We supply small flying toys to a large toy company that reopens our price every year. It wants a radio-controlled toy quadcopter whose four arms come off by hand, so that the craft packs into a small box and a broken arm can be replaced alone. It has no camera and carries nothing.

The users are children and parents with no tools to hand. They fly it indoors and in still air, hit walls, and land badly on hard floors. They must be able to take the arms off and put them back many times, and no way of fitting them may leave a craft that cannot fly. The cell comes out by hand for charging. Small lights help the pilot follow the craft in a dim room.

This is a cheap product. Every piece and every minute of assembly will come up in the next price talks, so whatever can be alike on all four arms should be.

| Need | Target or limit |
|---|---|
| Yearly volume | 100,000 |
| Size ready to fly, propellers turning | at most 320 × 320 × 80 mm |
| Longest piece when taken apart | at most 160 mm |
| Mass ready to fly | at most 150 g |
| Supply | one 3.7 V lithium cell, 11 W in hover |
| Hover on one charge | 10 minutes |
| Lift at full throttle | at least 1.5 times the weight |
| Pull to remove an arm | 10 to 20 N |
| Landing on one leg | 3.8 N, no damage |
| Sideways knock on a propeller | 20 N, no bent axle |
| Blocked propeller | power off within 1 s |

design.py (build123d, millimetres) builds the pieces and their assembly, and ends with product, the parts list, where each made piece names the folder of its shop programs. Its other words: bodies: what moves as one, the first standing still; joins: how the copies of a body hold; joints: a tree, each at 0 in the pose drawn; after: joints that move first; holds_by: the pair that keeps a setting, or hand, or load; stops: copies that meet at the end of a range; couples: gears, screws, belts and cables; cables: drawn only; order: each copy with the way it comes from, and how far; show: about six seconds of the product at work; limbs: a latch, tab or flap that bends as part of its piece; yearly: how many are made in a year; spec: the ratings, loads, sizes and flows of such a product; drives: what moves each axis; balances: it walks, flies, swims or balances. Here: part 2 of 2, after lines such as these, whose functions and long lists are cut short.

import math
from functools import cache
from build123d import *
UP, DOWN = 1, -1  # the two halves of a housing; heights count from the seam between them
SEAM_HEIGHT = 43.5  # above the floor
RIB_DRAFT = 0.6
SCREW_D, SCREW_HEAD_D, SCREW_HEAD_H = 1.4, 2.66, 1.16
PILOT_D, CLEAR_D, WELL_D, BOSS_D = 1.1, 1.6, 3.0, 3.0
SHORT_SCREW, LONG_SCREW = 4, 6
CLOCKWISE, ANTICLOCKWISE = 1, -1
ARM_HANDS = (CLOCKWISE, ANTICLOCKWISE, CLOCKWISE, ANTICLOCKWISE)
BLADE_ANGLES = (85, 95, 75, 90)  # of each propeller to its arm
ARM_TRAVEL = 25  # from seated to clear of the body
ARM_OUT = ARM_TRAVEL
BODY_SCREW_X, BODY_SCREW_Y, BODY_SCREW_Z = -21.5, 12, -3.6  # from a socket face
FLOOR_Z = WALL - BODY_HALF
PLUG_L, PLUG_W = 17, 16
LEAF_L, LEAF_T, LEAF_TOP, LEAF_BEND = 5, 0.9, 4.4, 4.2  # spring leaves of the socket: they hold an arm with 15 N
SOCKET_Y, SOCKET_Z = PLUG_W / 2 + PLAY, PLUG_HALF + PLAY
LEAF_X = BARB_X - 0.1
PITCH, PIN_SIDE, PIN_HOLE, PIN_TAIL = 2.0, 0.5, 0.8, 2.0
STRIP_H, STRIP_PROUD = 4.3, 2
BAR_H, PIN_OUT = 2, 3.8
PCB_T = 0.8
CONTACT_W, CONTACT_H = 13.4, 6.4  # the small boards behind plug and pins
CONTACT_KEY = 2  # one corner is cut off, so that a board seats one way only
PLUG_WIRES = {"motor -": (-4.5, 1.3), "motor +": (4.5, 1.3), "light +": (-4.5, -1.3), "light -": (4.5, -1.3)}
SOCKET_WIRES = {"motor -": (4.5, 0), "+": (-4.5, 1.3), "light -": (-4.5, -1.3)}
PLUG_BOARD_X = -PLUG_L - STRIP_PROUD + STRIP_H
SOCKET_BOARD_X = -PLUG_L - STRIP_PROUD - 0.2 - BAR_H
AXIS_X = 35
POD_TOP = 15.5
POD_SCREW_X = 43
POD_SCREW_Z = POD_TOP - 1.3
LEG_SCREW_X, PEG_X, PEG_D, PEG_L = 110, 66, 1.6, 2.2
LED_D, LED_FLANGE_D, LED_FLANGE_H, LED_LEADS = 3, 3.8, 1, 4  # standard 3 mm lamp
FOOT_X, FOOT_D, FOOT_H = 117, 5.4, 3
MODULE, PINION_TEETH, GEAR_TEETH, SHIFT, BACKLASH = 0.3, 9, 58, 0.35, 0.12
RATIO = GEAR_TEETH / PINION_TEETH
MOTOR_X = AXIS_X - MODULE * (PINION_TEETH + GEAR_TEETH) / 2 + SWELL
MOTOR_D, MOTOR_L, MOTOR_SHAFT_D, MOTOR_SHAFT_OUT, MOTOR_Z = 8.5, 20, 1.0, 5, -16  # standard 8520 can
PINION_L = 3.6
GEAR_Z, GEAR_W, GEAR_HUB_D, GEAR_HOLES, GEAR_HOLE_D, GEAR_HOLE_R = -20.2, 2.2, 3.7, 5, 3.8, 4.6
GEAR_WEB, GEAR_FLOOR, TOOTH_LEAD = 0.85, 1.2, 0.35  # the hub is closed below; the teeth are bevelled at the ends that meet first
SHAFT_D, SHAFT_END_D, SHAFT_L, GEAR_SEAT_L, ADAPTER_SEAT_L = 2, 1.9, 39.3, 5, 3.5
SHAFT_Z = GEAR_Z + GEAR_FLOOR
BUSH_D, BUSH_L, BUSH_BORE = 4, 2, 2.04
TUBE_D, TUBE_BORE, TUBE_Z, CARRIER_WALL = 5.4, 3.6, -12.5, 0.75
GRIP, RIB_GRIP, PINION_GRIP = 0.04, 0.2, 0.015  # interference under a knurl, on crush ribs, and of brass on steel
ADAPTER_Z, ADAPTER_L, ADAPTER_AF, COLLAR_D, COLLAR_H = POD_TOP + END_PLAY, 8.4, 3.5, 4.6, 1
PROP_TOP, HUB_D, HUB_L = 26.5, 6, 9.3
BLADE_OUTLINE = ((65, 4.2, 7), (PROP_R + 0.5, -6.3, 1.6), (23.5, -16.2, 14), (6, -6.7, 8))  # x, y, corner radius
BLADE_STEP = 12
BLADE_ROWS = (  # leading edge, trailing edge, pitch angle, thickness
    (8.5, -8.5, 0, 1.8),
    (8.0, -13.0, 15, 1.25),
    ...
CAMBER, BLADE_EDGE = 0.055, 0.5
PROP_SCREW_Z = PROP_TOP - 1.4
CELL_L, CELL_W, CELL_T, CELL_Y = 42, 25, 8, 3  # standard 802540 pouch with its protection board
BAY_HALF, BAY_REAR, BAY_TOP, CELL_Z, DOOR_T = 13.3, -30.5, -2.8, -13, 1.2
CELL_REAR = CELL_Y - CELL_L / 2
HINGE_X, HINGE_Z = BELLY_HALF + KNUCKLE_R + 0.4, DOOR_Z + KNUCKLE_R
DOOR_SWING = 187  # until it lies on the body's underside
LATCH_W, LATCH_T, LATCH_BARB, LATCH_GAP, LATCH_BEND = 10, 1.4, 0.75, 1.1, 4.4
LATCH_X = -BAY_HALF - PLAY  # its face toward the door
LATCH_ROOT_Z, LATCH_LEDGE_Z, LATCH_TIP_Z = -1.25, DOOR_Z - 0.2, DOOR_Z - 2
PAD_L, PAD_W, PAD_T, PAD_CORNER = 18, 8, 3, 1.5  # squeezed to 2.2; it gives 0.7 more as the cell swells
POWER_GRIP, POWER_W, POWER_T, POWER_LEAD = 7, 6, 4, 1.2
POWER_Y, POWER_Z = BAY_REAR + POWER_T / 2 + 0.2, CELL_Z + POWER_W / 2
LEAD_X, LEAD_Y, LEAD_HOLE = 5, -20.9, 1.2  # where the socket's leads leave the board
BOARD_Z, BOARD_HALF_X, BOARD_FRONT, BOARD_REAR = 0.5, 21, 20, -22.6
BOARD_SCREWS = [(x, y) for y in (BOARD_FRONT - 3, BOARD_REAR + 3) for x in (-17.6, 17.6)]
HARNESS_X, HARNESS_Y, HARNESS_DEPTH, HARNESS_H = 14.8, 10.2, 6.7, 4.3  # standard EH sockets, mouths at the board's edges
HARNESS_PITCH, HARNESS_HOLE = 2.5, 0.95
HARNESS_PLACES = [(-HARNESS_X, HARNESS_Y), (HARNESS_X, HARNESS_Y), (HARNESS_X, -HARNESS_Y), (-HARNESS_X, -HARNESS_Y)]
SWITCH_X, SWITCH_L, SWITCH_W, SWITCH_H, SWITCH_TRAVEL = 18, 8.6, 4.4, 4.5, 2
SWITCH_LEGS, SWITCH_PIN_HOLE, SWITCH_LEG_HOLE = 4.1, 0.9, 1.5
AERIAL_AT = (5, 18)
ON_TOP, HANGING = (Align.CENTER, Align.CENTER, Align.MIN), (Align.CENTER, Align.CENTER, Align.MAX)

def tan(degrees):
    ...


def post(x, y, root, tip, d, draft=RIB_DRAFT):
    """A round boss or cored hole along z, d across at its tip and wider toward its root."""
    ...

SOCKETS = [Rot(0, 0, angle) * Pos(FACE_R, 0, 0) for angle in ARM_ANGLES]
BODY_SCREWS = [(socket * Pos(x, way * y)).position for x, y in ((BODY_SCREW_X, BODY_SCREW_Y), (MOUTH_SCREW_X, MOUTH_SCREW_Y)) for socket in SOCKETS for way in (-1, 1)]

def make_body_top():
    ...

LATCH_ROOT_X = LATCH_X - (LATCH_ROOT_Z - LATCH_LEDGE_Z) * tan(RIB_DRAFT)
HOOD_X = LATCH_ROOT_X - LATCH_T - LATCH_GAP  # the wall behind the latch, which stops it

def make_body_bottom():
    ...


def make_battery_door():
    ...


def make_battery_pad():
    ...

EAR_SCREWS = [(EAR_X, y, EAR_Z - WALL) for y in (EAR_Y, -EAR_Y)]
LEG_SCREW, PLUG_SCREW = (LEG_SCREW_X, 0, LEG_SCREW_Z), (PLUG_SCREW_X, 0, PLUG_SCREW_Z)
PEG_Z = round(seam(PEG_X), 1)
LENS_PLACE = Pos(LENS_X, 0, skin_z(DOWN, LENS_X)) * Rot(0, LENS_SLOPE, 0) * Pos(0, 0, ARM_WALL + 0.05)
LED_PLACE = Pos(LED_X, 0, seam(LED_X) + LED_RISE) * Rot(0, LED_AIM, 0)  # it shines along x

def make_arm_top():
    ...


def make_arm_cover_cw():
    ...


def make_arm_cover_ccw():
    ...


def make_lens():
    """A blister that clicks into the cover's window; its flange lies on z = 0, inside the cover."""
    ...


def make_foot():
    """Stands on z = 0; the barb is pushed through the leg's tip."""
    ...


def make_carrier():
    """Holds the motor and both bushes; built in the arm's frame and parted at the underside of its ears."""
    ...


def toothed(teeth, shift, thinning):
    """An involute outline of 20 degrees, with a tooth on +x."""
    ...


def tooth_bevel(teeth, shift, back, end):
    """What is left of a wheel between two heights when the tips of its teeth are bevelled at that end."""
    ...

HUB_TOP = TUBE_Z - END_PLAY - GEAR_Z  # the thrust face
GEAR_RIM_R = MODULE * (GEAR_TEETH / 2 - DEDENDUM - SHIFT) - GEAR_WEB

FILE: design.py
def make_main_gear():
    with BuildPart() as gear:
        extrude(toothed(GEAR_TEETH, -SHIFT, BACKLASH), amount=GEAR_W, dir=(0, 0, 1))
        add(tooth_bevel(GEAR_TEETH, -SHIFT, 0, GEAR_W), mode=Mode.INTERSECT)
        add([post(0, 0, 0, (GEAR_W - GEAR_WEB) / 2, 2 * GEAR_RIM_R, 2), post(0, 0, GEAR_W, (GEAR_W + GEAR_WEB) / 2, 2 * GEAR_RIM_R, 2)], mode=Mode.SUBTRACT)
        add([post(0, 0, GEAR_W / 2, HUB_TOP, GEAR_HUB_D), post(0, 0, GEAR_W / 2, 0, GEAR_HUB_D)])
        with PolarLocations(GEAR_HOLE_R, GEAR_HOLES):
            Hole(GEAR_HOLE_D / 2)
        add([post(0, 0, HUB_TOP, GEAR_FLOOR, SHAFT_END_D - GRIP, 0), post(0, 0, HUB_TOP, GEAR_FLOOR + GEAR_SEAT_L - 0.1, SHAFT_D + 0.06, 2)], mode=Mode.SUBTRACT)
    return gear.part


SHAFT_PROFILE = [  # radius and height; both ends are knurled, and thin enough to pass the bushes; both necks lie inside the hubs
    (0, 0),
    (SHAFT_END_D / 2 - 0.15, 0),
    (SHAFT_END_D / 2, 0.3),
    (SHAFT_END_D / 2, GEAR_SEAT_L),
    (SHAFT_D / 2, GEAR_SEAT_L + 0.1),
    (SHAFT_D / 2, SHAFT_L - ADAPTER_SEAT_L - 0.1),
    (SHAFT_END_D / 2, SHAFT_L - ADAPTER_SEAT_L),
    (SHAFT_END_D / 2, SHAFT_L - 0.3),
    (SHAFT_END_D / 2 - 0.15, SHAFT_L),
    (0, SHAFT_L),
]


def make_rotor_shaft():
    with BuildPart() as shaft:
        with BuildSketch(Plane.XZ):
            with BuildLine():
                Polyline(*SHAFT_PROFILE, close=True)
            make_face()
        revolve(axis=Axis.Z)
    return shaft.part


def hexagon(root, tip, across_flats):
    """A drafted hexagon along z, of that size at its tip."""
    with BuildPart() as block:
        with BuildSketch(Plane.XY.offset(root)):
            RegularPolygon(across_flats / 2 + (tip - root) * tan(RIB_DRAFT), 6, major_radius=False)
        extrude(amount=tip - root, taper=RIB_DRAFT)
    return block.part


ADAPTER_BORE_L = SHAFT_Z + SHAFT_L - ADAPTER_Z


def make_adapter():
    with BuildPart() as adapter:
        Cylinder(COLLAR_D / 2, COLLAR_H, align=ON_TOP)
        add(hexagon(COLLAR_H, ADAPTER_L, ADAPTER_AF))
        chamfer(adapter.edges().group_by(Axis.Z)[-1], 0.3)
        add(post(0, 0, 0, ADAPTER_BORE_L, SHAFT_END_D - GRIP, 0), mode=Mode.SUBTRACT)
        add([post(0, 0, 0, ADAPTER_BORE_L - ADAPTER_SEAT_L + 0.1, SHAFT_D + 0.04, 5), post(0, 0, 0, ADAPTER_L, PILOT_D, 0)], mode=Mode.SUBTRACT)
    return adapter.part


def camber_line(k, hand):
    """Three points (y, z) on the middle of the blade at row k, counted to either side of the hub, and its thickness."""
    lead, trail, pitch, thick = BLADE_ROWS[abs(k)]
    crown = CAMBER * (lead - trail)
    nose = -BLADE_ROWS[0][3] / 2 - CAMBER * (BLADE_ROWS[0][0] - BLADE_ROWS[0][1]) + (0.8 if k else 0)
    drop = (lead - trail) * tan(pitch)
    way = -hand * (1 if k >= 0 else -1)
    points = [(way * lead, nose), (way * (lead + trail) / 2, nose - drop / 2 + crown), (way * trail, nose - drop)]
    return sorted(points), thick


BLADE_STATIONS = range(1 - len(BLADE_ROWS), len(BLADE_ROWS))


def blade_section(k, hand):
    points, thick = camber_line(k, hand)
    top, bottom = ([(y, z + way * t / 2) for (y, z), t in zip(points, (BLADE_EDGE, thick, BLADE_EDGE))] for way in (UP, DOWN))
    with BuildSketch(Plane.YZ.offset(k * BLADE_STEP)) as section:
        with BuildLine():
            ThreePointArc(*top)
            Line(top[2], bottom[2])
            ThreePointArc(*reversed(bottom))
            Line(bottom[0], top[0])
        make_face()
    return section.sketch.face()


def propeller(hand):
    """Two blades along x; the top of the hub lies on z = 0."""
    corners = [(way * x, -hand * way * y, r) for way in (1, -1) for x, y, r in BLADE_OUTLINE]
    sections = [blade_section(k, hand) for k in BLADE_STATIONS]
    seat = ADAPTER_Z + ADAPTER_L - PROP_TOP
    with BuildPart() as prop:
        loft(sections)
        with BuildSketch(Plane.XY.offset(-20)) as plan:
            with BuildLine():
                Polyline(*[(x, y) for x, y, _ in corners], close=True)
            make_face()
            for x, y, r in corners:
                fillet(plan.vertices().sort_by_distance((x, y, 0))[0], r)
        extrude(amount=25, dir=(0, 0, 1), mode=Mode.INTERSECT)
        add(post(0, 0, -1.1, -HUB_L, HUB_D))
        add(hexagon(-HUB_L - 1, seat, ADAPTER_AF + 0.06), mode=Mode.SUBTRACT)
        add([post(0, 0, 1, PROP_SCREW_Z - PROP_TOP, WELL_D - 0.1), post(0, 0, 0, -HUB_L, CLEAR_D, 0)], mode=Mode.SUBTRACT)
    return prop.part


def make_propeller_cw():
    return propeller(CLOCKWISE)


def make_propeller_ccw():
    return propeller(ANTICLOCKWISE)


# ---------------------------------------------------------------- boards

THREE_PINS = [(k * PITCH, 0) for k in (-1, 0, 1)]
SIX_PINS = [(x, k * PITCH / 2) for k in (-1, 1) for x, _ in THREE_PINS]
LEAD_HOLES = [(LEAD_X + k * POWER_LEAD, LEAD_Y) for k in (-1, 1)]
BOARD_CORNER = 1.5


def contact_board(wires, corner):
    with BuildPart() as board:
        with BuildSketch() as outline:
            Rectangle(CONTACT_W, CONTACT_H)
            chamfer(outline.vertices().sort_by_distance((*corner, 0))[0], CONTACT_KEY)
            fillet(outline.vertices(), 0.5)
            with Locations(*SIX_PINS, *wires.values()):
                Circle(PIN_HOLE / 2, mode=Mode.SUBTRACT)
        extrude(amount=PCB_T)
    return board.part


def make_plug_board():
    return contact_board(PLUG_WIRES, (-CONTACT_W, CONTACT_H))


def make_socket_board():
    return contact_board(SOCKET_WIRES, (CONTACT_W, -CONTACT_H))


def make_flight_board():
    pins = [(x, y + k * HARNESS_PITCH) for x, y in HARNESS_PLACES for k in (-1, 0, 1)]
    switch_pins, switch_legs = [(SWITCH_X, k) for k, _ in THREE_PINS], [(SWITCH_X, SWITCH_LEGS), (SWITCH_X, -SWITCH_LEGS)]
    with BuildPart() as board:
        with BuildSketch():
            with Locations((0, (BOARD_FRONT + BOARD_REAR) / 2)):
                RectangleRounded(2 * BOARD_HALF_X, BOARD_FRONT - BOARD_REAR, BOARD_CORNER)
            for places, d in ((BOARD_SCREWS, CLEAR_D), (pins, HARNESS_HOLE), ([AERIAL_AT], PIN_HOLE), (LEAD_HOLES, LEAD_HOLE), (switch_pins, SWITCH_PIN_HOLE), (switch_legs, SWITCH_LEG_HOLE)):
                with Locations(*places):
                    Circle(d / 2, mode=Mode.SUBTRACT)
        extrude(amount=PCB_T, dir=(0, 0, 1))
    return board.part


# ---------------------------------------------------------------- bought parts


def screw(length):
    with BuildPart() as part:
        Cylinder(SCREW_HEAD_D / 2, SCREW_HEAD_H, align=ON_TOP)
        fillet(part.edges().group_by(Axis.Z)[-1], 0.5)
        Cylinder(SCREW_D / 2, length - 1.1, align=HANGING)
        with Locations((0, 0, 1.1 - length)):
            Cone(0.15, SCREW_D / 2, 1.1, align=HANGING)
        with Locations((0, 0, SCREW_HEAD_H)):
            Box(1.4, 0.35, 0.6, align=HANGING, mode=Mode.SUBTRACT)
            Box(0.35, 1.4, 0.6, align=HANGING, mode=Mode.SUBTRACT)
    return part.part


def make_short_screw():
    return screw(SHORT_SCREW)


def make_long_screw():
    return screw(LONG_SCREW)


def make_motor_can():
    """The front face lies on z = 0, and the shaft points to +z."""
    with BuildPart() as can:
        Cylinder(MOTOR_D / 2, MOTOR_L, align=HANGING)
        fillet(can.edges().group_by(Axis.Z)[-1], 0.4)
        with Locations((0, 0, 0.2)):
            Cylinder(1.5, 0.6)
        with Locations((0, 0, -MOTOR_L)):
            Cylinder(MOTOR_D / 2 - 0.5, 0.8, mode=Mode.SUBTRACT)  # the rear cap lies inside the rim
        with PolarLocations(MOTOR_D * 0.3, 3, 90):
            Hole(0.35, 0.6)
        with Locations((0, 0, 0.5)):
            Hole(MOTOR_SHAFT_D / 2 + 0.03, MOTOR_L - 1.5)
    return can.part


def make_motor_shaft():
    with BuildPart() as shaft:
        with Locations((0, 0, MOTOR_SHAFT_OUT)):
            Cylinder(MOTOR_SHAFT_D / 2, MOTOR_SHAFT_OUT + MOTOR_L - 3, align=HANGING)
        chamfer(shaft.edges().group_by(Axis.Z)[-1], 0.1)
    return shaft.part


def make_pinion():
    with BuildPart() as pinion:
        extrude(toothed(PINION_TEETH, SHIFT, 0), amount=PINION_L, dir=(0, 0, 1))
        add(tooth_bevel(PINION_TEETH, SHIFT, PINION_L, 0), mode=Mode.INTERSECT)
        add([post(0, 0, 0, PINION_L, MOTOR_SHAFT_D - PINION_GRIP, 0), post(0, 0, PINION_L, PINION_L - 0.3, MOTOR_SHAFT_D - PINION_GRIP, 15)], mode=Mode.SUBTRACT)
    return pinion.part


def make_bush():
    with BuildPart() as bush:
        Cylinder(BUSH_D / 2, BUSH_L, align=ON_TOP)
        Hole(BUSH_BORE / 2)
        chamfer(bush.edges().filter_by(GeomType.CIRCLE), 0.12)
    return bush.part


def make_led():
    with BuildPart() as led:
        Cylinder(LED_D / 2, 5.2, align=ON_TOP)
        fillet(led.edges().group_by(Axis.Z)[-1], LED_D / 2 - 0.05)
        Cylinder(LED_FLANGE_D / 2, LED_FLANGE_H, align=ON_TOP)
        with GridLocations(2.5, 0, 2, 1):
            Box(0.5, 0.5, LED_LEADS, align=HANGING)
    return led.part


def make_arm_connector():
    """Socket strip of two rows; it stands on its board at z = 0."""
    with BuildPart() as strip:
        Box(3 * PITCH, 2 * PITCH, STRIP_H, align=ON_TOP)
        with Locations(*SIX_PINS):
            Box(PIN_SIDE, 0.25, PIN_TAIL, align=HANGING)
            with Locations((0, 0, STRIP_H)):
                Box(PIN_SIDE + 0.04, PIN_SIDE + 0.04, PIN_OUT + 0.2, align=HANGING, mode=Mode.SUBTRACT)
                Cone(0.3, 0.7, 0.4, align=HANGING, mode=Mode.SUBTRACT)
    return strip.part


def make_socket_pins():
    """Pin header of two rows; it stands on its board at z = 0."""
    with BuildPart() as header:
        Box(3 * PITCH, 2 * PITCH, BAR_H, align=ON_TOP)
        with Locations((0, 0, -PIN_TAIL)), Locations(*SIX_PINS):
            Box(PIN_SIDE, PIN_SIDE, PIN_TAIL + BAR_H + PIN_OUT, align=ON_TOP)
    return header.part


HARNESS_NOSE = (4.6, 8.6, 3.1)  # the plug's length in its socket, its width and its height
HARNESS_PLUG_OUT = 2


def make_harness_socket():
    """Side-entry socket; its pins stand on x = 0 and its mouth faces +x."""
    with BuildPart() as socket:
        with Locations((HARNESS_DEPTH, 0, HARNESS_H / 2)):
            Box(8.2, 10, HARNESS_H, align=(Align.MAX, Align.CENTER, Align.CENTER))
            Box(*HARNESS_NOSE, align=(Align.MAX, Align.CENTER, Align.CENTER), mode=Mode.SUBTRACT)
        with Locations((HARNESS_DEPTH, 0, HARNESS_H)):
            Box(4, 2.4, 1, align=(Align.MAX, Align.CENTER, Align.MAX), mode=Mode.SUBTRACT)  # keyway
        with GridLocations(0, HARNESS_PITCH, 1, 3):
            Cylinder(0.32, PIN_TAIL, align=HANGING)
    return socket.part


def make_harness_plug():
    with BuildPart() as plug:
        with Locations((HARNESS_DEPTH, 0, HARNESS_H / 2)):
            Box(*(Vector(HARNESS_NOSE) + (0, GRIP, 0)), align=(Align.MAX, Align.CENTER, Align.CENTER))
            Box(HARNESS_PLUG_OUT, 9.5, 3.8, align=(Align.MIN, Align.CENTER, Align.CENTER))
        with Locations((HARNESS_DEPTH, 0, HARNESS_H - 0.2)):
            Box(3.8, 2.2, 1, align=(Align.MAX, Align.CENTER, Align.MAX))  # key
    return plug.part


POWER_NOSE = (4.6, 2.8, 4.8)  # the plug's length in its socket, its thickness and its width


def power_housing(way):
    """Half of the battery connector, from x = 0 that way, with ribs for finger and thumb."""
    with BuildPart() as housing:
        with Locations((way * POWER_GRIP / 2, 0, 0)):
            Box(POWER_GRIP, POWER_T, POWER_W)
        fillet(housing.edges().filter_by(Axis.X), 0.5)
        with Locations((way * (POWER_GRIP - 2.7), 0, 0)), GridLocations(1.5, POWER_T, 3, 2):
            Box(0.7, 0.5, POWER_W, mode=Mode.SUBTRACT)
    return housing.part


def make_battery_socket():
    """Its mouth lies on x = 0, and its leads leave toward -x."""
    with BuildPart() as socket:
        add(power_housing(-1))
        Box(*POWER_NOSE, align=(Align.MAX, Align.CENTER, Align.CENTER), mode=Mode.SUBTRACT)
        with Locations((0, POWER_T / 2, 0)):
            Box(2.4, 2, 1.4, align=(Align.MAX, Align.CENTER, Align.CENTER), mode=Mode.SUBTRACT)  # keyway
    return socket.part


def make_battery_plug():
    with BuildPart() as plug:
        add(power_housing(1))
        Box(*(Vector(POWER_NOSE) + (0, 0, GRIP)), align=(Align.MAX, Align.CENTER, Align.CENTER))
        with Locations((0, POWER_T / 2 - 0.5, 0)):
            Box(2.2, 0.8, 1.2, align=(Align.MAX, Align.CENTER, Align.CENTER))  # key
    return plug.part


def make_battery():
    """Pouch cell along y, with its taped protection board at the rear; it lies on z = 0."""
    with BuildPart() as cell:
        with Locations((0, 1.5, 0)):
            Box(CELL_W, CELL_L - 3, CELL_T, align=ON_TOP)
        fillet(cell.edges().filter_by(Axis.Y), 2)
        with Locations((0, 1.5 - CELL_L / 2, CELL_T / 2)):
            Box(CELL_W - 2, 3, CELL_T - 1.4)
    return cell.part


def make_switch_body():
    """Slide switch along x; it stands on its board at z = 0."""
    with BuildPart() as body:
        with Locations((0, 0, SWITCH_H / 2)):
            Box(SWITCH_L - 0.4, SWITCH_W - 0.4, SWITCH_H)
            with Locations((0, 0, 0.4)):
                Box(SWITCH_L, SWITCH_W, SWITCH_H - 0.8)  # steel frame
            with Locations((0, 0, SWITCH_H / 2)):
                Box(SWITCH_TRAVEL + 2.2, 1.7, 2, mode=Mode.SUBTRACT)
        with Locations((0, 0, -1.2)), Locations(*THREE_PINS):
            Box(0.6, 0.4, 4)
        with Locations((SWITCH_LEGS, 0, -1), (-SWITCH_LEGS, 0, -1)):
            Box(0.3, 1.1, 4)
    return body.part


def make_switch_lever():
    with BuildPart() as lever:
        with Locations((-SWITCH_TRAVEL / 2, 0, SWITCH_H - 0.95)):
            Box(2, 1.5, 4.95, align=ON_TOP)
    return lever.part


# ---------------------------------------------------------------- assembly

BODY = Pos(0, 0, SEAM_HEIGHT)
ARMS = [BODY * socket * Pos(ARM_OUT, 0, 0) for socket in SOCKETS]
ROTORS = [arm * Pos(AXIS_X, 0, 0) for arm in ARMS]
BLADES = [rotor * Rot(0, 0, angle) for rotor, angle in zip(ROTORS, BLADE_ANGLES)]
FLIP = Rot(180, 0, 0)
MOTORS = [arm * Pos(MOTOR_X, 0, MOTOR_Z) * FLIP for arm in ARMS]
FACING_OUT = Plane.YZ.location
FACING_IN = Rot(0, 0, 180) * FACING_OUT
PLUG_BOARD = Pos(PLUG_BOARD_X + PCB_T, 0, 0) * FACING_IN
SOCKET_BOARD = Pos(SOCKET_BOARD_X - PCB_T, 0, 0) * FACING_OUT
HARNESSES = [BODY * Pos(x, y, BOARD_Z + PCB_T) * Rot(0, 0, 0 if x > 0 else 180) for x, y in HARNESS_PLACES]
POWER = BODY * Pos(0, POWER_Y, POWER_Z)
SWITCH = BODY * Pos(SWITCH_X, 0, BOARD_Z) * Rot(0, 0, 90) * FLIP


def of_hand(places, hand):
    return [place for place, own in zip(places, ARM_HANDS) if own == hand]


if __name__ == "__main__":
    arm_top, cover_cw, cover_ccw, lens, foot = make_arm_top(), make_arm_cover_cw(), make_arm_cover_ccw(), make_lens(), make_foot()
    carrier, pinion, gear, shaft, adapter = make_carrier(), make_pinion(), make_main_gear(), make_rotor_shaft(), make_adapter()
    prop_cw, prop_ccw, plug_board, socket_board = make_propeller_cw(), make_propeller_ccw(), make_plug_board(), make_socket_board()
    can, motor_shaft, bush, led, strip, pins = make_motor_can(), make_motor_shaft(), make_bush(), make_led(), make_arm_connector(), make_socket_pins()
    harness_socket, harness_plug, short_screw, long_screw = make_harness_socket(), make_harness_plug(), make_short_screw(), make_long_screw()
    assembly = Compound(children=[
        BODY * make_body_bottom(),  # Body bottom-1
        BODY * make_body_top(),  # Body top-1
        BODY * make_battery_door(),  # Battery door-1
        BODY * Pos(0, CELL_Y, BAY_TOP - PAD_T) * make_battery_pad(),  # Battery pad-1
        BODY * Pos(0, CELL_Y, CELL_Z) * make_battery(),  # Battery-1
        BODY * Pos(0, 0, BOARD_Z) * make_flight_board(),  # Flight board-1
        POWER * make_battery_socket(),  # Battery socket-1
        POWER * make_battery_plug(),  # Battery plug-1
        SWITCH * make_switch_body(),  # Switch body-1
        SWITCH * make_switch_lever(),  # Switch lever-1
        *[place * harness_socket for place in HARNESSES],  # Harness socket
        *[place * harness_plug for place in HARNESSES],  # Harness plug
        *[BODY * socket * SOCKET_BOARD * socket_board for socket in SOCKETS],  # Socket board
        *[BODY * socket * SOCKET_BOARD * Pos(0, 0, PCB_T) * pins for socket in SOCKETS],  # Socket pins
        *[BODY * Pos(x, y, BOARD_Z + PCB_T) * short_screw for x, y in BOARD_SCREWS],  # Board screw
        *[BODY * Pos(at.X, at.Y, BODY_SCREW_Z) * FLIP * short_screw for at in BODY_SCREWS],  # Body screw
        *[arm * arm_top for arm in ARMS],  # Arm top
        *[arm * cover_cw for arm in of_hand(ARMS, CLOCKWISE)],  # Arm cover CW
        *[arm * cover_ccw for arm in of_hand(ARMS, ANTICLOCKWISE)],  # Arm cover CCW
        *[arm * LENS_PLACE * lens for arm in ARMS],  # Lens
        *[arm * LED_PLACE * FACING_OUT * led for arm in ARMS],  # LED
        *[arm * Pos(FOOT_X, 0, -SEAM_HEIGHT) * foot for arm in ARMS],  # Foot
        *[arm * PLUG_BOARD * plug_board for arm in ARMS],  # Plug board
        *[arm * PLUG_BOARD * Pos(0, 0, PCB_T) * strip for arm in ARMS],  # Arm connector
        *[arm * carrier for arm in ARMS],  # Carrier
        *[rotor * Pos(0, 0, TUBE_Z) * bush for rotor in ROTORS],  # Lower bush
        *[rotor * Pos(0, 0, POD_TOP - BUSH_L) * bush for rotor in ROTORS],  # Upper bush
        *[place * can for place in of_hand(MOTORS, CLOCKWISE)],  # Motor can
        *[place * motor_shaft for place in of_hand(MOTORS, CLOCKWISE)],  # Motor shaft
        *[place * can for place in of_hand(MOTORS, ANTICLOCKWISE)],  # Reverse motor can
        *[place * motor_shaft for place in of_hand(MOTORS, ANTICLOCKWISE)],  # Reverse motor shaft
        *[arm * Pos(MOTOR_X, 0, MOTOR_Z - MOTOR_SHAFT_OUT) * pinion for arm in ARMS],  # Pinion
        *[rotor * Pos(0, 0, GEAR_Z) * Rot(0, 0, 180 / GEAR_TEETH) * gear for rotor in ROTORS],  # Main gear
        *[rotor * Pos(0, 0, SHAFT_Z) * shaft for rotor in ROTORS],  # Rotor shaft
        *[blade * Pos(0, 0, ADAPTER_Z) * adapter for blade in BLADES],  # Adapter
        *[blade * Pos(0, 0, PROP_TOP) * prop_cw for blade in of_hand(BLADES, CLOCKWISE)],  # Propeller CW
        *[blade * Pos(0, 0, PROP_TOP) * prop_ccw for blade in of_hand(BLADES, ANTICLOCKWISE)],  # Propeller CCW
        *[blade * Pos(0, 0, PROP_SCREW_Z) * short_screw for blade in BLADES],  # Propeller screw
        *[arm * Pos(POD_SCREW_X, 0, POD_SCREW_Z) * short_screw for arm in ARMS],  # Pod screw
        *[arm * Pos(*at) * FLIP * long_screw for arm in ARMS for at in EAR_SCREWS],  # Cover screw
        *[arm * Pos(*LEG_SCREW) * FLIP * short_screw for arm in ARMS],  # Leg screw
        *[arm * Pos(*PLUG_SCREW) * FLIP * short_screw for arm in ARMS],  # Plug screw
    ])

# ---------------------------------------------------------------- product


def point(place, x=0, y=0, z=0):
    return [round(v, 3) for v in (place * Pos(x, y, z)).position]


def heading(place, x=0, y=0, z=0):
    return [round(v, 4) for v in ((place * Pos(x, y, z)).position - place.position).normalized()]


def wire(body, place, colour, d, *stations):
    """A lead through stations (point, direction) that are given in a place's own frame."""
    return {"d": d, "finish": f"{colour} plastic", "through": [[body, point(place, *at), heading(place, *way)] for at, way in stations]}


def arm_wires(k, arm, hand):
    """The motor's leads over its back and the LED's leads past the carrier, all to the plug board."""
    inward, board_x, rear, root_x = (-1, 0, 0), PLUG_BOARD_X + PCB_T, MOTOR_Z + MOTOR_L - 0.4, 7
    colours = ("red", "blue") if hand == CLOCKWISE else ("white", "black")
    leads = []
    for net, colour in zip(("motor +", "motor -"), colours):
        y, z = -PLUG_WIRES[net][0], PLUG_WIRES[net][1]
        near = math.copysign(1.7, y)
        stations = [((MOTOR_X, near, rear), (0, 0, 1)), ((MOTOR_X - 2.7, near, rear + 2.7), inward), ((root_x, y, 2.4), (-1, 0, -0.2)), ((board_x, y, z), inward)]
        leads.append(wire(f"arm {k}", arm, colour, 0.8, *stations))
    for net, colour in (("light +", "yellow"), ("light -", "green")):
        y, z = -PLUG_WIRES[net][0], PLUG_WIRES[net][1]
        side = math.copysign(1, y)
        stations = [(point(LED_PLACE, -LED_LEADS, side * 1.25), heading(LED_PLACE, -1)), ((PEG_X, side * 3.2, PEG_Z + 1.6), (-1, side * 0.15, 0.25))]
        stations += [((POD_SCREW_X, side * 5.4, 0), inward), ((MOTOR_X, side * 5.6, 0), inward), ((root_x, y, z), inward), ((board_x, y, z), inward)]
        leads.append(wire(f"arm {k}", arm, colour, 0.6, *stations))
    return leads


def harness_wires(socket, harness):
    """Three wires side by side from a plug on the flight board round to a socket board."""
    leads = []
    for (y, z), pin, colour in zip(SOCKET_WIRES.values(), (HARNESS_PITCH, 0, -HARNESS_PITCH), ("black", "red", "green")):
        start = (harness * Pos(HARNESS_DEPTH + HARNESS_PLUG_OUT, pin, HARNESS_H / 2)).position
        end = (BODY * socket * Pos(SOCKET_BOARD_X - PCB_T, y, z)).position
        out, along = math.copysign(1, start.X), math.copysign(1, start.Y)
        turn_r = 3.4 + abs(HARNESS_Y + HARNESS_PITCH - abs(start.Y)) * 0.6
        bend = start + Vector(out * turn_r, along * turn_r, 0)
        leads.append(wire("body", Location(), colour, 1.0, (start, (out, 0, 0)), (bend, (0, along, 0)), (end, (out, along, 0))))
    return leads


def power_wires(level, colour):
    """The upper or the lower pole: 30 mm of lead from the board to the socket, and 25 mm from the cell to its plug."""
    z, turn_r, turn_x = POWER_Z + level * PITCH / 2, (LEAD_Y - POWER_Y) / 2, POWER_GRIP + 0.5
    x, middle = LEAD_X - level * POWER_LEAD, (LEAD_Y + POWER_Y) / 2
    run_z, low_z = BAY_TOP - turn_r - (1 - level) * 0.7, z - 0.4
    down, left, right = (0, 0, -1), (-1, 0, 0), (1, 0, 0)
    board = [((x, LEAD_Y, BOARD_Z), down), ((x, LEAD_Y, run_z + turn_r), down), ((x - turn_r, LEAD_Y, run_z), left), ((-turn_x, LEAD_Y, run_z), left)]
    board += [((-turn_x - turn_r, middle, (run_z + z) / 2), (0, -1, -0.4)), ((-POWER_GRIP, POWER_Y, z), right)]
    cell = [((-5, CELL_REAR, low_z), (0.3, -1, 0)), ((0, LEAD_Y, low_z), right), ((turn_x, LEAD_Y, low_z), right), ((turn_x + turn_r, middle, z), (0, -1, 0)), ((POWER_GRIP, POWER_Y, z), left)]
    return [wire("body", BODY, colour, POWER_LEAD, *stations) for stations in (board, cell)]


def moulded(folder, material="ABS", finish="white plastic"):
    return {"folder": folder, "material": material, "finish": finish}


def tapping(length, finish="zinc steel"):
    return {"bought": f"TAPPING {SCREW_D}x{length}", "finish": finish}


def named(piece, numbers):
    return [f"{piece}-{k}" for k in numbers]


NUMBERS = (1, 2, 3, 4)
HANDED = [f"{'CW' if hand == CLOCKWISE else 'CCW'}-{k // 2 + 1}" for k, hand in enumerate(ARM_HANDS)]
COVERS, PROPELLERS = [f"Arm cover {name}" for name in HANDED], [f"Propeller {name}" for name in HANDED]
ARM_PIECES = ("Arm top", "Lens", "LED", "Foot", "Plug board", "Arm connector", "Carrier", "Lower bush", "Upper bush", "Pod screw", "Leg screw", "Plug screw")
ROTOR_PIECES = ("Main gear", "Rotor shaft", "Adapter", "Propeller screw")
CANS, MOTOR_SHAFTS = ([f"{'Motor' if hand == CLOCKWISE else 'Reverse motor'} {part}-{k // 2 + 1}" for k, hand in enumerate(ARM_HANDS)] for part in ("can", "shaft"))
MOTOR = "coreless motor 8.5 x 20, shaft 1, 3.7 V, 46000 rpm"
CW_MOTOR, CCW_MOTOR = f"{MOTOR}, CW, red and blue leads", f"{MOTOR}, CCW, white and black leads"
SLIDE_SWITCH = "slide switch SPDT, 8.6 x 4.4, 2 mm travel, lever 4"
BUSH = {"bought": "sintered bronze bush 2 x 4 x 2", "material": "sintered bronze", "finish": "bronze", "grams": 0.12}
ABOVE, BELOW = [0, 0, 1], [0, 0, -1]
SPAN_AS_DRAWN = round(275 + math.sqrt(2) * ARM_OUT)
LEAVES = (("left", 1), ("right", -1))
LATCH_BOX = [[HOOD_X + 0.4, -LATCH_W / 2 - 0.4, LATCH_TIP_Z - 0.1], [LATCH_X + LATCH_BARB + 0.1, LATCH_W / 2 + 0.4, LATCH_ROOT_Z - 0.05]]

# Estimated: the motor gives 0.75 mN m an ampere above its idle 0.15 A, through 6.4 to 1 at 90 %. Hover takes 4000 rpm and 3.7 mN m.
# At 3.7 V a rotor reaches 5200 rpm on 1.6 A, and the four lift 1.7 times the weight; on a full cell 5700 rpm on 1.95 A, and twice the weight.
# The winding has 0.63 ohm and would take 6.7 A when held; the controller limits each motor's current, which sets the peak torque.
MOTOR_AMPS = 2.2
RATED_TORQUE, PEAK_TORQUE, ROTOR_RPM = 0.0063, 0.0089, 5700
LOADS = [
    {"on": "Foot-1", "newtons": 3.8, "way": ABOVE},  # a landing on one leg at three times the weight
    {"on": "Propeller CW-1", "newtons": 0.7, "way": ABOVE},  # full thrust
]

def arm_joins(k):
    pairs = [("Main gear", "Rotor shaft", "press"), ("Adapter", "Rotor shaft", "press"), ("Lower bush", "Carrier", "press"), ("Upper bush", "Carrier", "press")]
    pairs += [("LED", "Arm top", "press"), ("Plug board", "Arm top", "press")]  # between ribs, so that they stay while the arm is closed
    pairs += [("Arm connector", "Plug board", "solder"), ("Socket pins", "Socket board", "solder")]
    pairs += [("Harness plug", "Harness socket", "press")]  # held by its contacts and a friction lock, and pulled by hand
    joins = [[f"{a}-{k}", f"{b}-{k}", how] for a, b, how in pairs]
    joins += [[f"Pinion-{k}", MOTOR_SHAFTS[k - 1], "press"], [CANS[k - 1], f"Carrier-{k}", "press"]]
    return joins + [[f"Foot-{k}", COVERS[k - 1], "snap"], [f"Lens-{k}", COVERS[k - 1], "snap"], [f"Harness socket-{k}", "Flight board-1", "solder"]]


def arm_joints(k, arm):
    plug = {"name": f"plug {k}", "type": "slide", "on": "body", "moves": f"arm {k}", "at": point(arm, -PLUG_L / 2), "axis": heading(arm, 1), "range": [-ARM_OUT, ARM_TRAVEL - ARM_OUT], "comes_out": True}
    plug |= {"after": {f"{name} leaf {k}": LEAF_BEND for name, _ in LEAVES}, "holds_by": [f"Arm top-{k}", "Body bottom-1"]}
    rotor = {"name": f"rotor {k}", "type": "hinge", "on": f"arm {k}", "moves": f"rotor {k}", "at": point(arm, AXIS_X), "axis": ABOVE}
    motor = {"name": f"motor {k}", "type": "hinge", "on": f"arm {k}", "moves": f"motor {k}", "at": point(arm, MOTOR_X, 0, MOTOR_Z), "axis": ABOVE}
    return [plug, rotor, motor]


def leaf(k, socket, name, side):
    """One spring leaf of a socket, which the plug's barb bends outward."""
    root = socket * Pos(LEAF_X + LEAF_L / 2, side * (SOCKET_Y + LEAF_T / 2), FLOOR_Z)
    reach = (LEAF_L + LEAF_T + 0.4) / math.sqrt(8)
    x, y, z = root.position
    box = [[x - reach, y - reach, z + 0.05], [x + reach, y + reach, LEAF_TOP + 0.1]]
    return {"name": f"{name} leaf {k}", "of": "Body bottom-1", "box": box, "at": point(BODY * root), "axis": heading(socket, -side), "range": [0, LEAF_BEND]}


def put(copies, way=None, travel=0):
    step = {"put": [copies] if isinstance(copies, str) else copies}
    return step | {"from": way, "travel": travel} if way else step


def arm_steps(k, arm):
    """One arm is built aside: its drive, then its shells round the drive, then the propeller."""
    one = lambda piece: f"{piece}-{k}"
    return [
        {"group": f"motor unit {k}", "steps": [put([CANS[k - 1], MOTOR_SHAFTS[k - 1]]), put(one("Pinion"), BELOW, 8)]},
        {"group": f"spindle {k}", "steps": [put(one("Main gear")), put(one("Rotor shaft"), ABOVE, 10)]},
        {"group": f"drive {k}", "steps": [
            put(one("Carrier")),
            put(one("Lower bush"), BELOW, 8),
            put(one("Upper bush"), ABOVE, 5),
            put(f"@motor unit {k}", ABOVE, 25),
            put(f"@spindle {k}", BELOW, 42),  # it slides and turns freely in its bushes, so the bevelled teeth find each other
            put(one("Adapter"), ABOVE, 8),
        ]},
        {"group": f"plug unit {k}", "steps": [put(one("Plug board")), put(one("Arm connector"), heading(arm, -1), 5)]},
        {"group": f"cover {k}", "steps": [put(COVERS[k - 1]), put(one("Lens"), heading(arm * LENS_PLACE, 0, 0, 1), 10), put(one("Foot"), BELOW, 6)]},
        {"group": f"whole arm {k}", "steps": [
            put(one("Arm top")),
            put(f"@drive {k}", BELOW, 35),
            put(one("Pod screw"), ABOVE, 15),
            put(f"@plug unit {k}", BELOW, 10),
            put(one("LED"), BELOW, 10),
            put(f"@cover {k}", BELOW, 30),
            put([*named("Cover screw", (2 * k - 1, 2 * k)), one("Leg screw"), one("Plug screw")], BELOW, 25),
            put(PROPELLERS[k - 1], ABOVE, 12),
            put(one("Propeller screw"), ABOVE, 8),
        ]},
        put(f"@whole arm {k}", heading(arm, 1), ARM_TRAVEL),
    ]


def all_arms(joint, value):
    return {f"{joint} {k}": value for k in NUMBERS}


def all_leaves(value):
    return {f"{name} leaf {k}": value for k in NUMBERS for name, _ in LEAVES}


def spin(turns):
    return {f"rotor {k}": -hand * 360 * turns for k, hand in zip(NUMBERS, ARM_HANDS)}


product = {
    "name": "Toy quadcopter with plug-in arms",
    "yearly": 100000,
    "pieces": {
        "Body top": moulded("body_top"),
        "Body bottom": moulded("body_bottom"),
        "Battery door": moulded("battery_door"),
        "Battery pad": {"folder": "battery_pad", "material": "foam", "finish": "black foam"},
        "Arm top": moulded("arm_top", "PP"),
        "Arm cover CW": moulded("arm_cover_cw", "PP"),
        "Arm cover CCW": moulded("arm_cover_ccw", "PP"),
        "Lens": moulded("lens", "PS", "clear"),
        "Foot": moulded("foot", "TPE", "light grey rubber"),
        "Carrier": moulded("carrier", "PA6"),
        "Main gear": moulded("main_gear", "acetal (POM)"),
        "Adapter": moulded("adapter", "acetal (POM)"),
        "Propeller CW": moulded("propeller_cw", "PP"),
        "Propeller CCW": moulded("propeller_ccw", "PP"),
        "Rotor shaft": {"folder": "rotor_shaft", "material": "stainless steel 304", "finish": "stainless steel"},
        "Flight board": {"folder": "flight_board", "material": "FR4", "finish": "red plastic"},
        "Plug board": {"folder": "plug_board", "material": "FR4", "finish": "green plastic"},
        "Socket board": {"folder": "socket_board", "material": "FR4", "finish": "green plastic"},
        # Seen from its shaft's end, below, each motor turns as its propeller does from above
        "Motor can": {"bought": CW_MOTOR, "material": "steel, nickel plated", "finish": "nickel", "grams": 5.47},
        "Motor shaft": {"bought": CW_MOTOR, "material": "stainless steel", "finish": "steel", "grams": 0.18},
        "Reverse motor can": {"bought": CCW_MOTOR, "material": "steel, nickel plated", "finish": "nickel", "grams": 5.47},
        "Reverse motor shaft": {"bought": CCW_MOTOR, "material": "stainless steel", "finish": "steel", "grams": 0.18},
        "Pinion": {"bought": "brass pinion, 9 teeth, module 0.3, profile shifted, for a 1 mm shaft", "material": "brass C360", "finish": "brass", "grams": 0.17},
        "Lower bush": BUSH,
        "Upper bush": BUSH,
        "LED": {"bought": "LED 3", "finish": "clear"},
        "Battery": {"bought": "lithium polymer pouch cell 802540, 3.7 V, 600 mAh, 25 C, with protection board and thermistor", "material": "foil pouch, lithium polymer", "finish": "silver foil", "grams": 16.5},
        "Battery plug": {"bought": "keyed battery plug on leads, 2 ways, 2 mm pitch, 9 A", "material": "PA6", "finish": "white plastic", "grams": 0.3},
        "Battery socket": {"bought": "keyed battery socket on leads, 2 ways, solid 1 mm pins at 2 mm pitch, 9 A", "material": "PA6", "finish": "white plastic", "grams": 0.22},
        "Harness socket": {"bought": "EH board socket, 3 ways, side entry, 3 A", "material": "PA6", "finish": "ivory plastic", "grams": 0.26},
        "Harness plug": {"bought": "EH crimp plug, 3 ways, 3 A", "material": "PA6", "finish": "ivory plastic", "grams": 0.15},
        "Arm connector": {"bought": "pin header, female 2x3, 2 mm pitch, 4.3 mm high, 2 A a contact", "material": "pbt, glass-filled", "finish": "black plastic", "grams": 0.14},
        "Socket pins": {"bought": "pin header 2x3, 2 mm pitch, straight, 2 A a pin", "material": "brass, gold flash", "finish": "gold", "grams": 0.16},
        "Switch body": {"bought": SLIDE_SWITCH, "material": "zinc steel", "finish": "zinc steel", "grams": 0.37},
        "Switch lever": {"bought": SLIDE_SWITCH, "material": "pom", "finish": "black plastic", "grams": 0.04},
        "Body screw": tapping(SHORT_SCREW),
        "Cover screw": tapping(LONG_SCREW),
        "Board screw": tapping(SHORT_SCREW),
        "Leg screw": tapping(SHORT_SCREW),
        "Plug screw": tapping(SHORT_SCREW),
        "Pod screw": tapping(SHORT_SCREW, "blackened steel"),
        "Propeller screw": tapping(SHORT_SCREW, "blackened steel"),
    },
    "bodies": {
        "body": ["Body bottom-1", "Body top-1"],
        "door": ["Battery door-1"],
        "switch": ["Switch lever-1"],
        **{f"arm {k}": [*(f"{piece}-{k}" for piece in ARM_PIECES), COVERS[k - 1], CANS[k - 1], *named("Cover screw", (2 * k - 1, 2 * k))] for k in NUMBERS},
        **{f"rotor {k}": [*(f"{piece}-{k}" for piece in ROTOR_PIECES), PROPELLERS[k - 1]] for k in NUMBERS},
        **{f"motor {k}": [MOTOR_SHAFTS[k - 1], f"Pinion-{k}"] for k in NUMBERS},
    },
    "joins": [
        ["Battery pad-1", "Body bottom-1", "glue"],  # self-adhesive
        ["Switch body-1", "Flight board-1", "solder"],
        ["Battery door-1", "Body bottom-1", "snap"],  # its stubs in the stirrups
        ["Battery plug-1", "Battery socket-1", "press"],  # held by its contacts, and pulled by hand to charge the cell
        *[join for k in NUMBERS for join in arm_joins(k)],
    ],
    "joints": [
        *[joint for k, arm in zip(NUMBERS, ARMS) for joint in arm_joints(k, arm)],
        {"name": "door", "type": "hinge", "on": "body", "moves": "door", "at": point(BODY, HINGE_X, 0, HINGE_Z), "axis": [0, -1, 0], "range": [0, DOOR_SWING], "after": {"door latch": LATCH_BEND}, "holds_by": ["Battery door-1", "Body bottom-1"]},
        {"name": "switch", "type": "slide", "on": "body", "moves": "switch", "at": point(SWITCH, 0, 0, SWITCH_H / 2), "axis": [0, 1, 0], "range": [0, SWITCH_TRAVEL]},
    ],
    "limbs": [
        *[leaf(k, socket, name, side) for k, socket in zip(NUMBERS, SOCKETS) for name, side in LEAVES],
        {"name": "door latch", "of": "Body bottom-1", "box": LATCH_BOX, "at": point(BODY, LATCH_ROOT_X - LATCH_T / 2, 0, LATCH_ROOT_Z), "axis": [0, 1, 0], "range": [0, LATCH_BEND]},
    ],
    "stops": [
        *[{"joint": f"plug {k}", "at": -ARM_OUT, "between": [f"Arm top-{k}", "Body top-1"]} for k in NUMBERS],
        *[{"joint": "door", "at": at, "between": ["Battery door-1", "Body bottom-1"]} for at in (0, DOOR_SWING)],
    ],
    "couples": [{"follows": f"motor {k}", "drive": f"rotor {k}", "ratio": -RATIO, "between": [f"Pinion-{k}", f"Main gear-{k}"]} for k in NUMBERS],
    "drives": [{"joint": f"rotor {k}", "by": [CANS[k - 1], MOTOR_SHAFTS[k - 1]], "rated": RATED_TORQUE, "peak": PEAK_TORQUE, "speed": 6 * ROTOR_RPM, "brake": False} for k in NUMBERS],
    "balances": True,  # it flies
    # Cell rail: 3.7 V from the battery through its keyed 9 A plug, 3 A in hover and 8.9 A at most; it feeds motors and lights.
    # Logic rail: 3.0 V, 40 mA, from the cell through the slide switch and regulator U4; it feeds controller U1, gyro U2 and receiver U3.
    # Motors 1 to 4 hang on the 25 V MOSFETs Q1 to Q4, rated for 3 V at the gate, each with a flyback diode and a 20 milliohm shunt, R14 to R17.
    # U1's ground is a track of its own from the foot of R16, so that the drop in the ground pour is not read as current.
    # U1 reads each shunt in every pulse and shortens the pulses to a mean of 2.2 A; a rotor that stays at this limit for 0.3 s is blocked,
    # and all four stop until the throttle is closed. The current passes the 3 A harness plug, the socket board, two 2 A contacts a pole,
    # the plug board and the motor's own leads. The four LEDs, about 10 mA each, return the same way through their resistors and Q5.
    # The arms' circuits are open until they are plugged in. The cell's own board cuts off a short circuit and a deep discharge.
    # The switch is the stop: off, the controller is dead and resistors hold all gates low. The aerial is a quarter wave of wire on U3.
    "cables": [
        *[lead for k, arm, hand in zip(NUMBERS, ARMS, ARM_HANDS) for lead in arm_wires(k, arm, hand)],
        *[lead for socket, harness in zip(SOCKETS, HARNESSES) for lead in harness_wires(socket, harness)],
        *power_wires(UP, "red"),
        *power_wires(DOWN, "black"),
        wire("body", BODY, "grey", 0.6, ((*AERIAL_AT, BOARD_Z + PCB_T), (0, 0, 1)), ((AERIAL_AT[0], 22, 4), (0, 1, 0)), ((0, 27, 4), (-1, 0, 0)), ((-17, 27, 4), (-1, 0, 0))),
    ],
    "order": [
        put("Body bottom-1"),
        put("Battery pad-1", BELOW, 12),
        {"group": "controller", "steps": [
            put("Flight board-1"),
            put(named("Harness socket", NUMBERS), ABOVE, 5),
            put(["Switch body-1", "Switch lever-1"], BELOW, 6),
        ]},
        put("@controller", ABOVE, 15),
        put(named("Board screw", NUMBERS), ABOVE, 10),
        *[step for k, socket, harness in zip(NUMBERS, SOCKETS, HARNESSES) for step in (
            {"group": f"socket unit {k}", "steps": [put(f"Socket board-{k}"), put(f"Socket pins-{k}", heading(socket, 1), 5)]},
            put(f"@socket unit {k}", ABOVE, 10),
            put(f"Harness plug-{k}", heading(harness, 1), 6),
        )],
        put("Body top-1", ABOVE, 15),
        put(named("Body screw", range(1, len(BODY_SCREWS) + 1)), BELOW, 15),
        {"group": "connector", "steps": [put("Battery socket-1"), put("Battery plug-1", [1, 0, 0], 6)]},  # the socket came through the bay's roof with the board
        put("@connector", BELOW, 12),
        put("Battery-1", BELOW, 12),
        put("Battery door-1", BELOW, 12),
        *[step for k, arm in zip(NUMBERS, ARMS) for step in arm_steps(k, arm)],
    ],
    "show": [
        {"move": all_leaves(LEAF_BEND), "seconds": 0.1},
        {"move": all_arms("plug", -ARM_OUT), "seconds": 1.5},
        {"move": all_leaves(0) | {"switch": SWITCH_TRAVEL}, "seconds": 0.3},
        {"light": True, "seconds": 0.3},
        {"move": spin(6), "seconds": 4, "steady": True},
    ],
    "spec": {"grams": 113, "size": [SPAN_AS_DRAWN, SPAN_AS_DRAWN, 70], "volts": 3.7, "watts": 11, "run_hours": 0.17, "loads": LOADS},
}
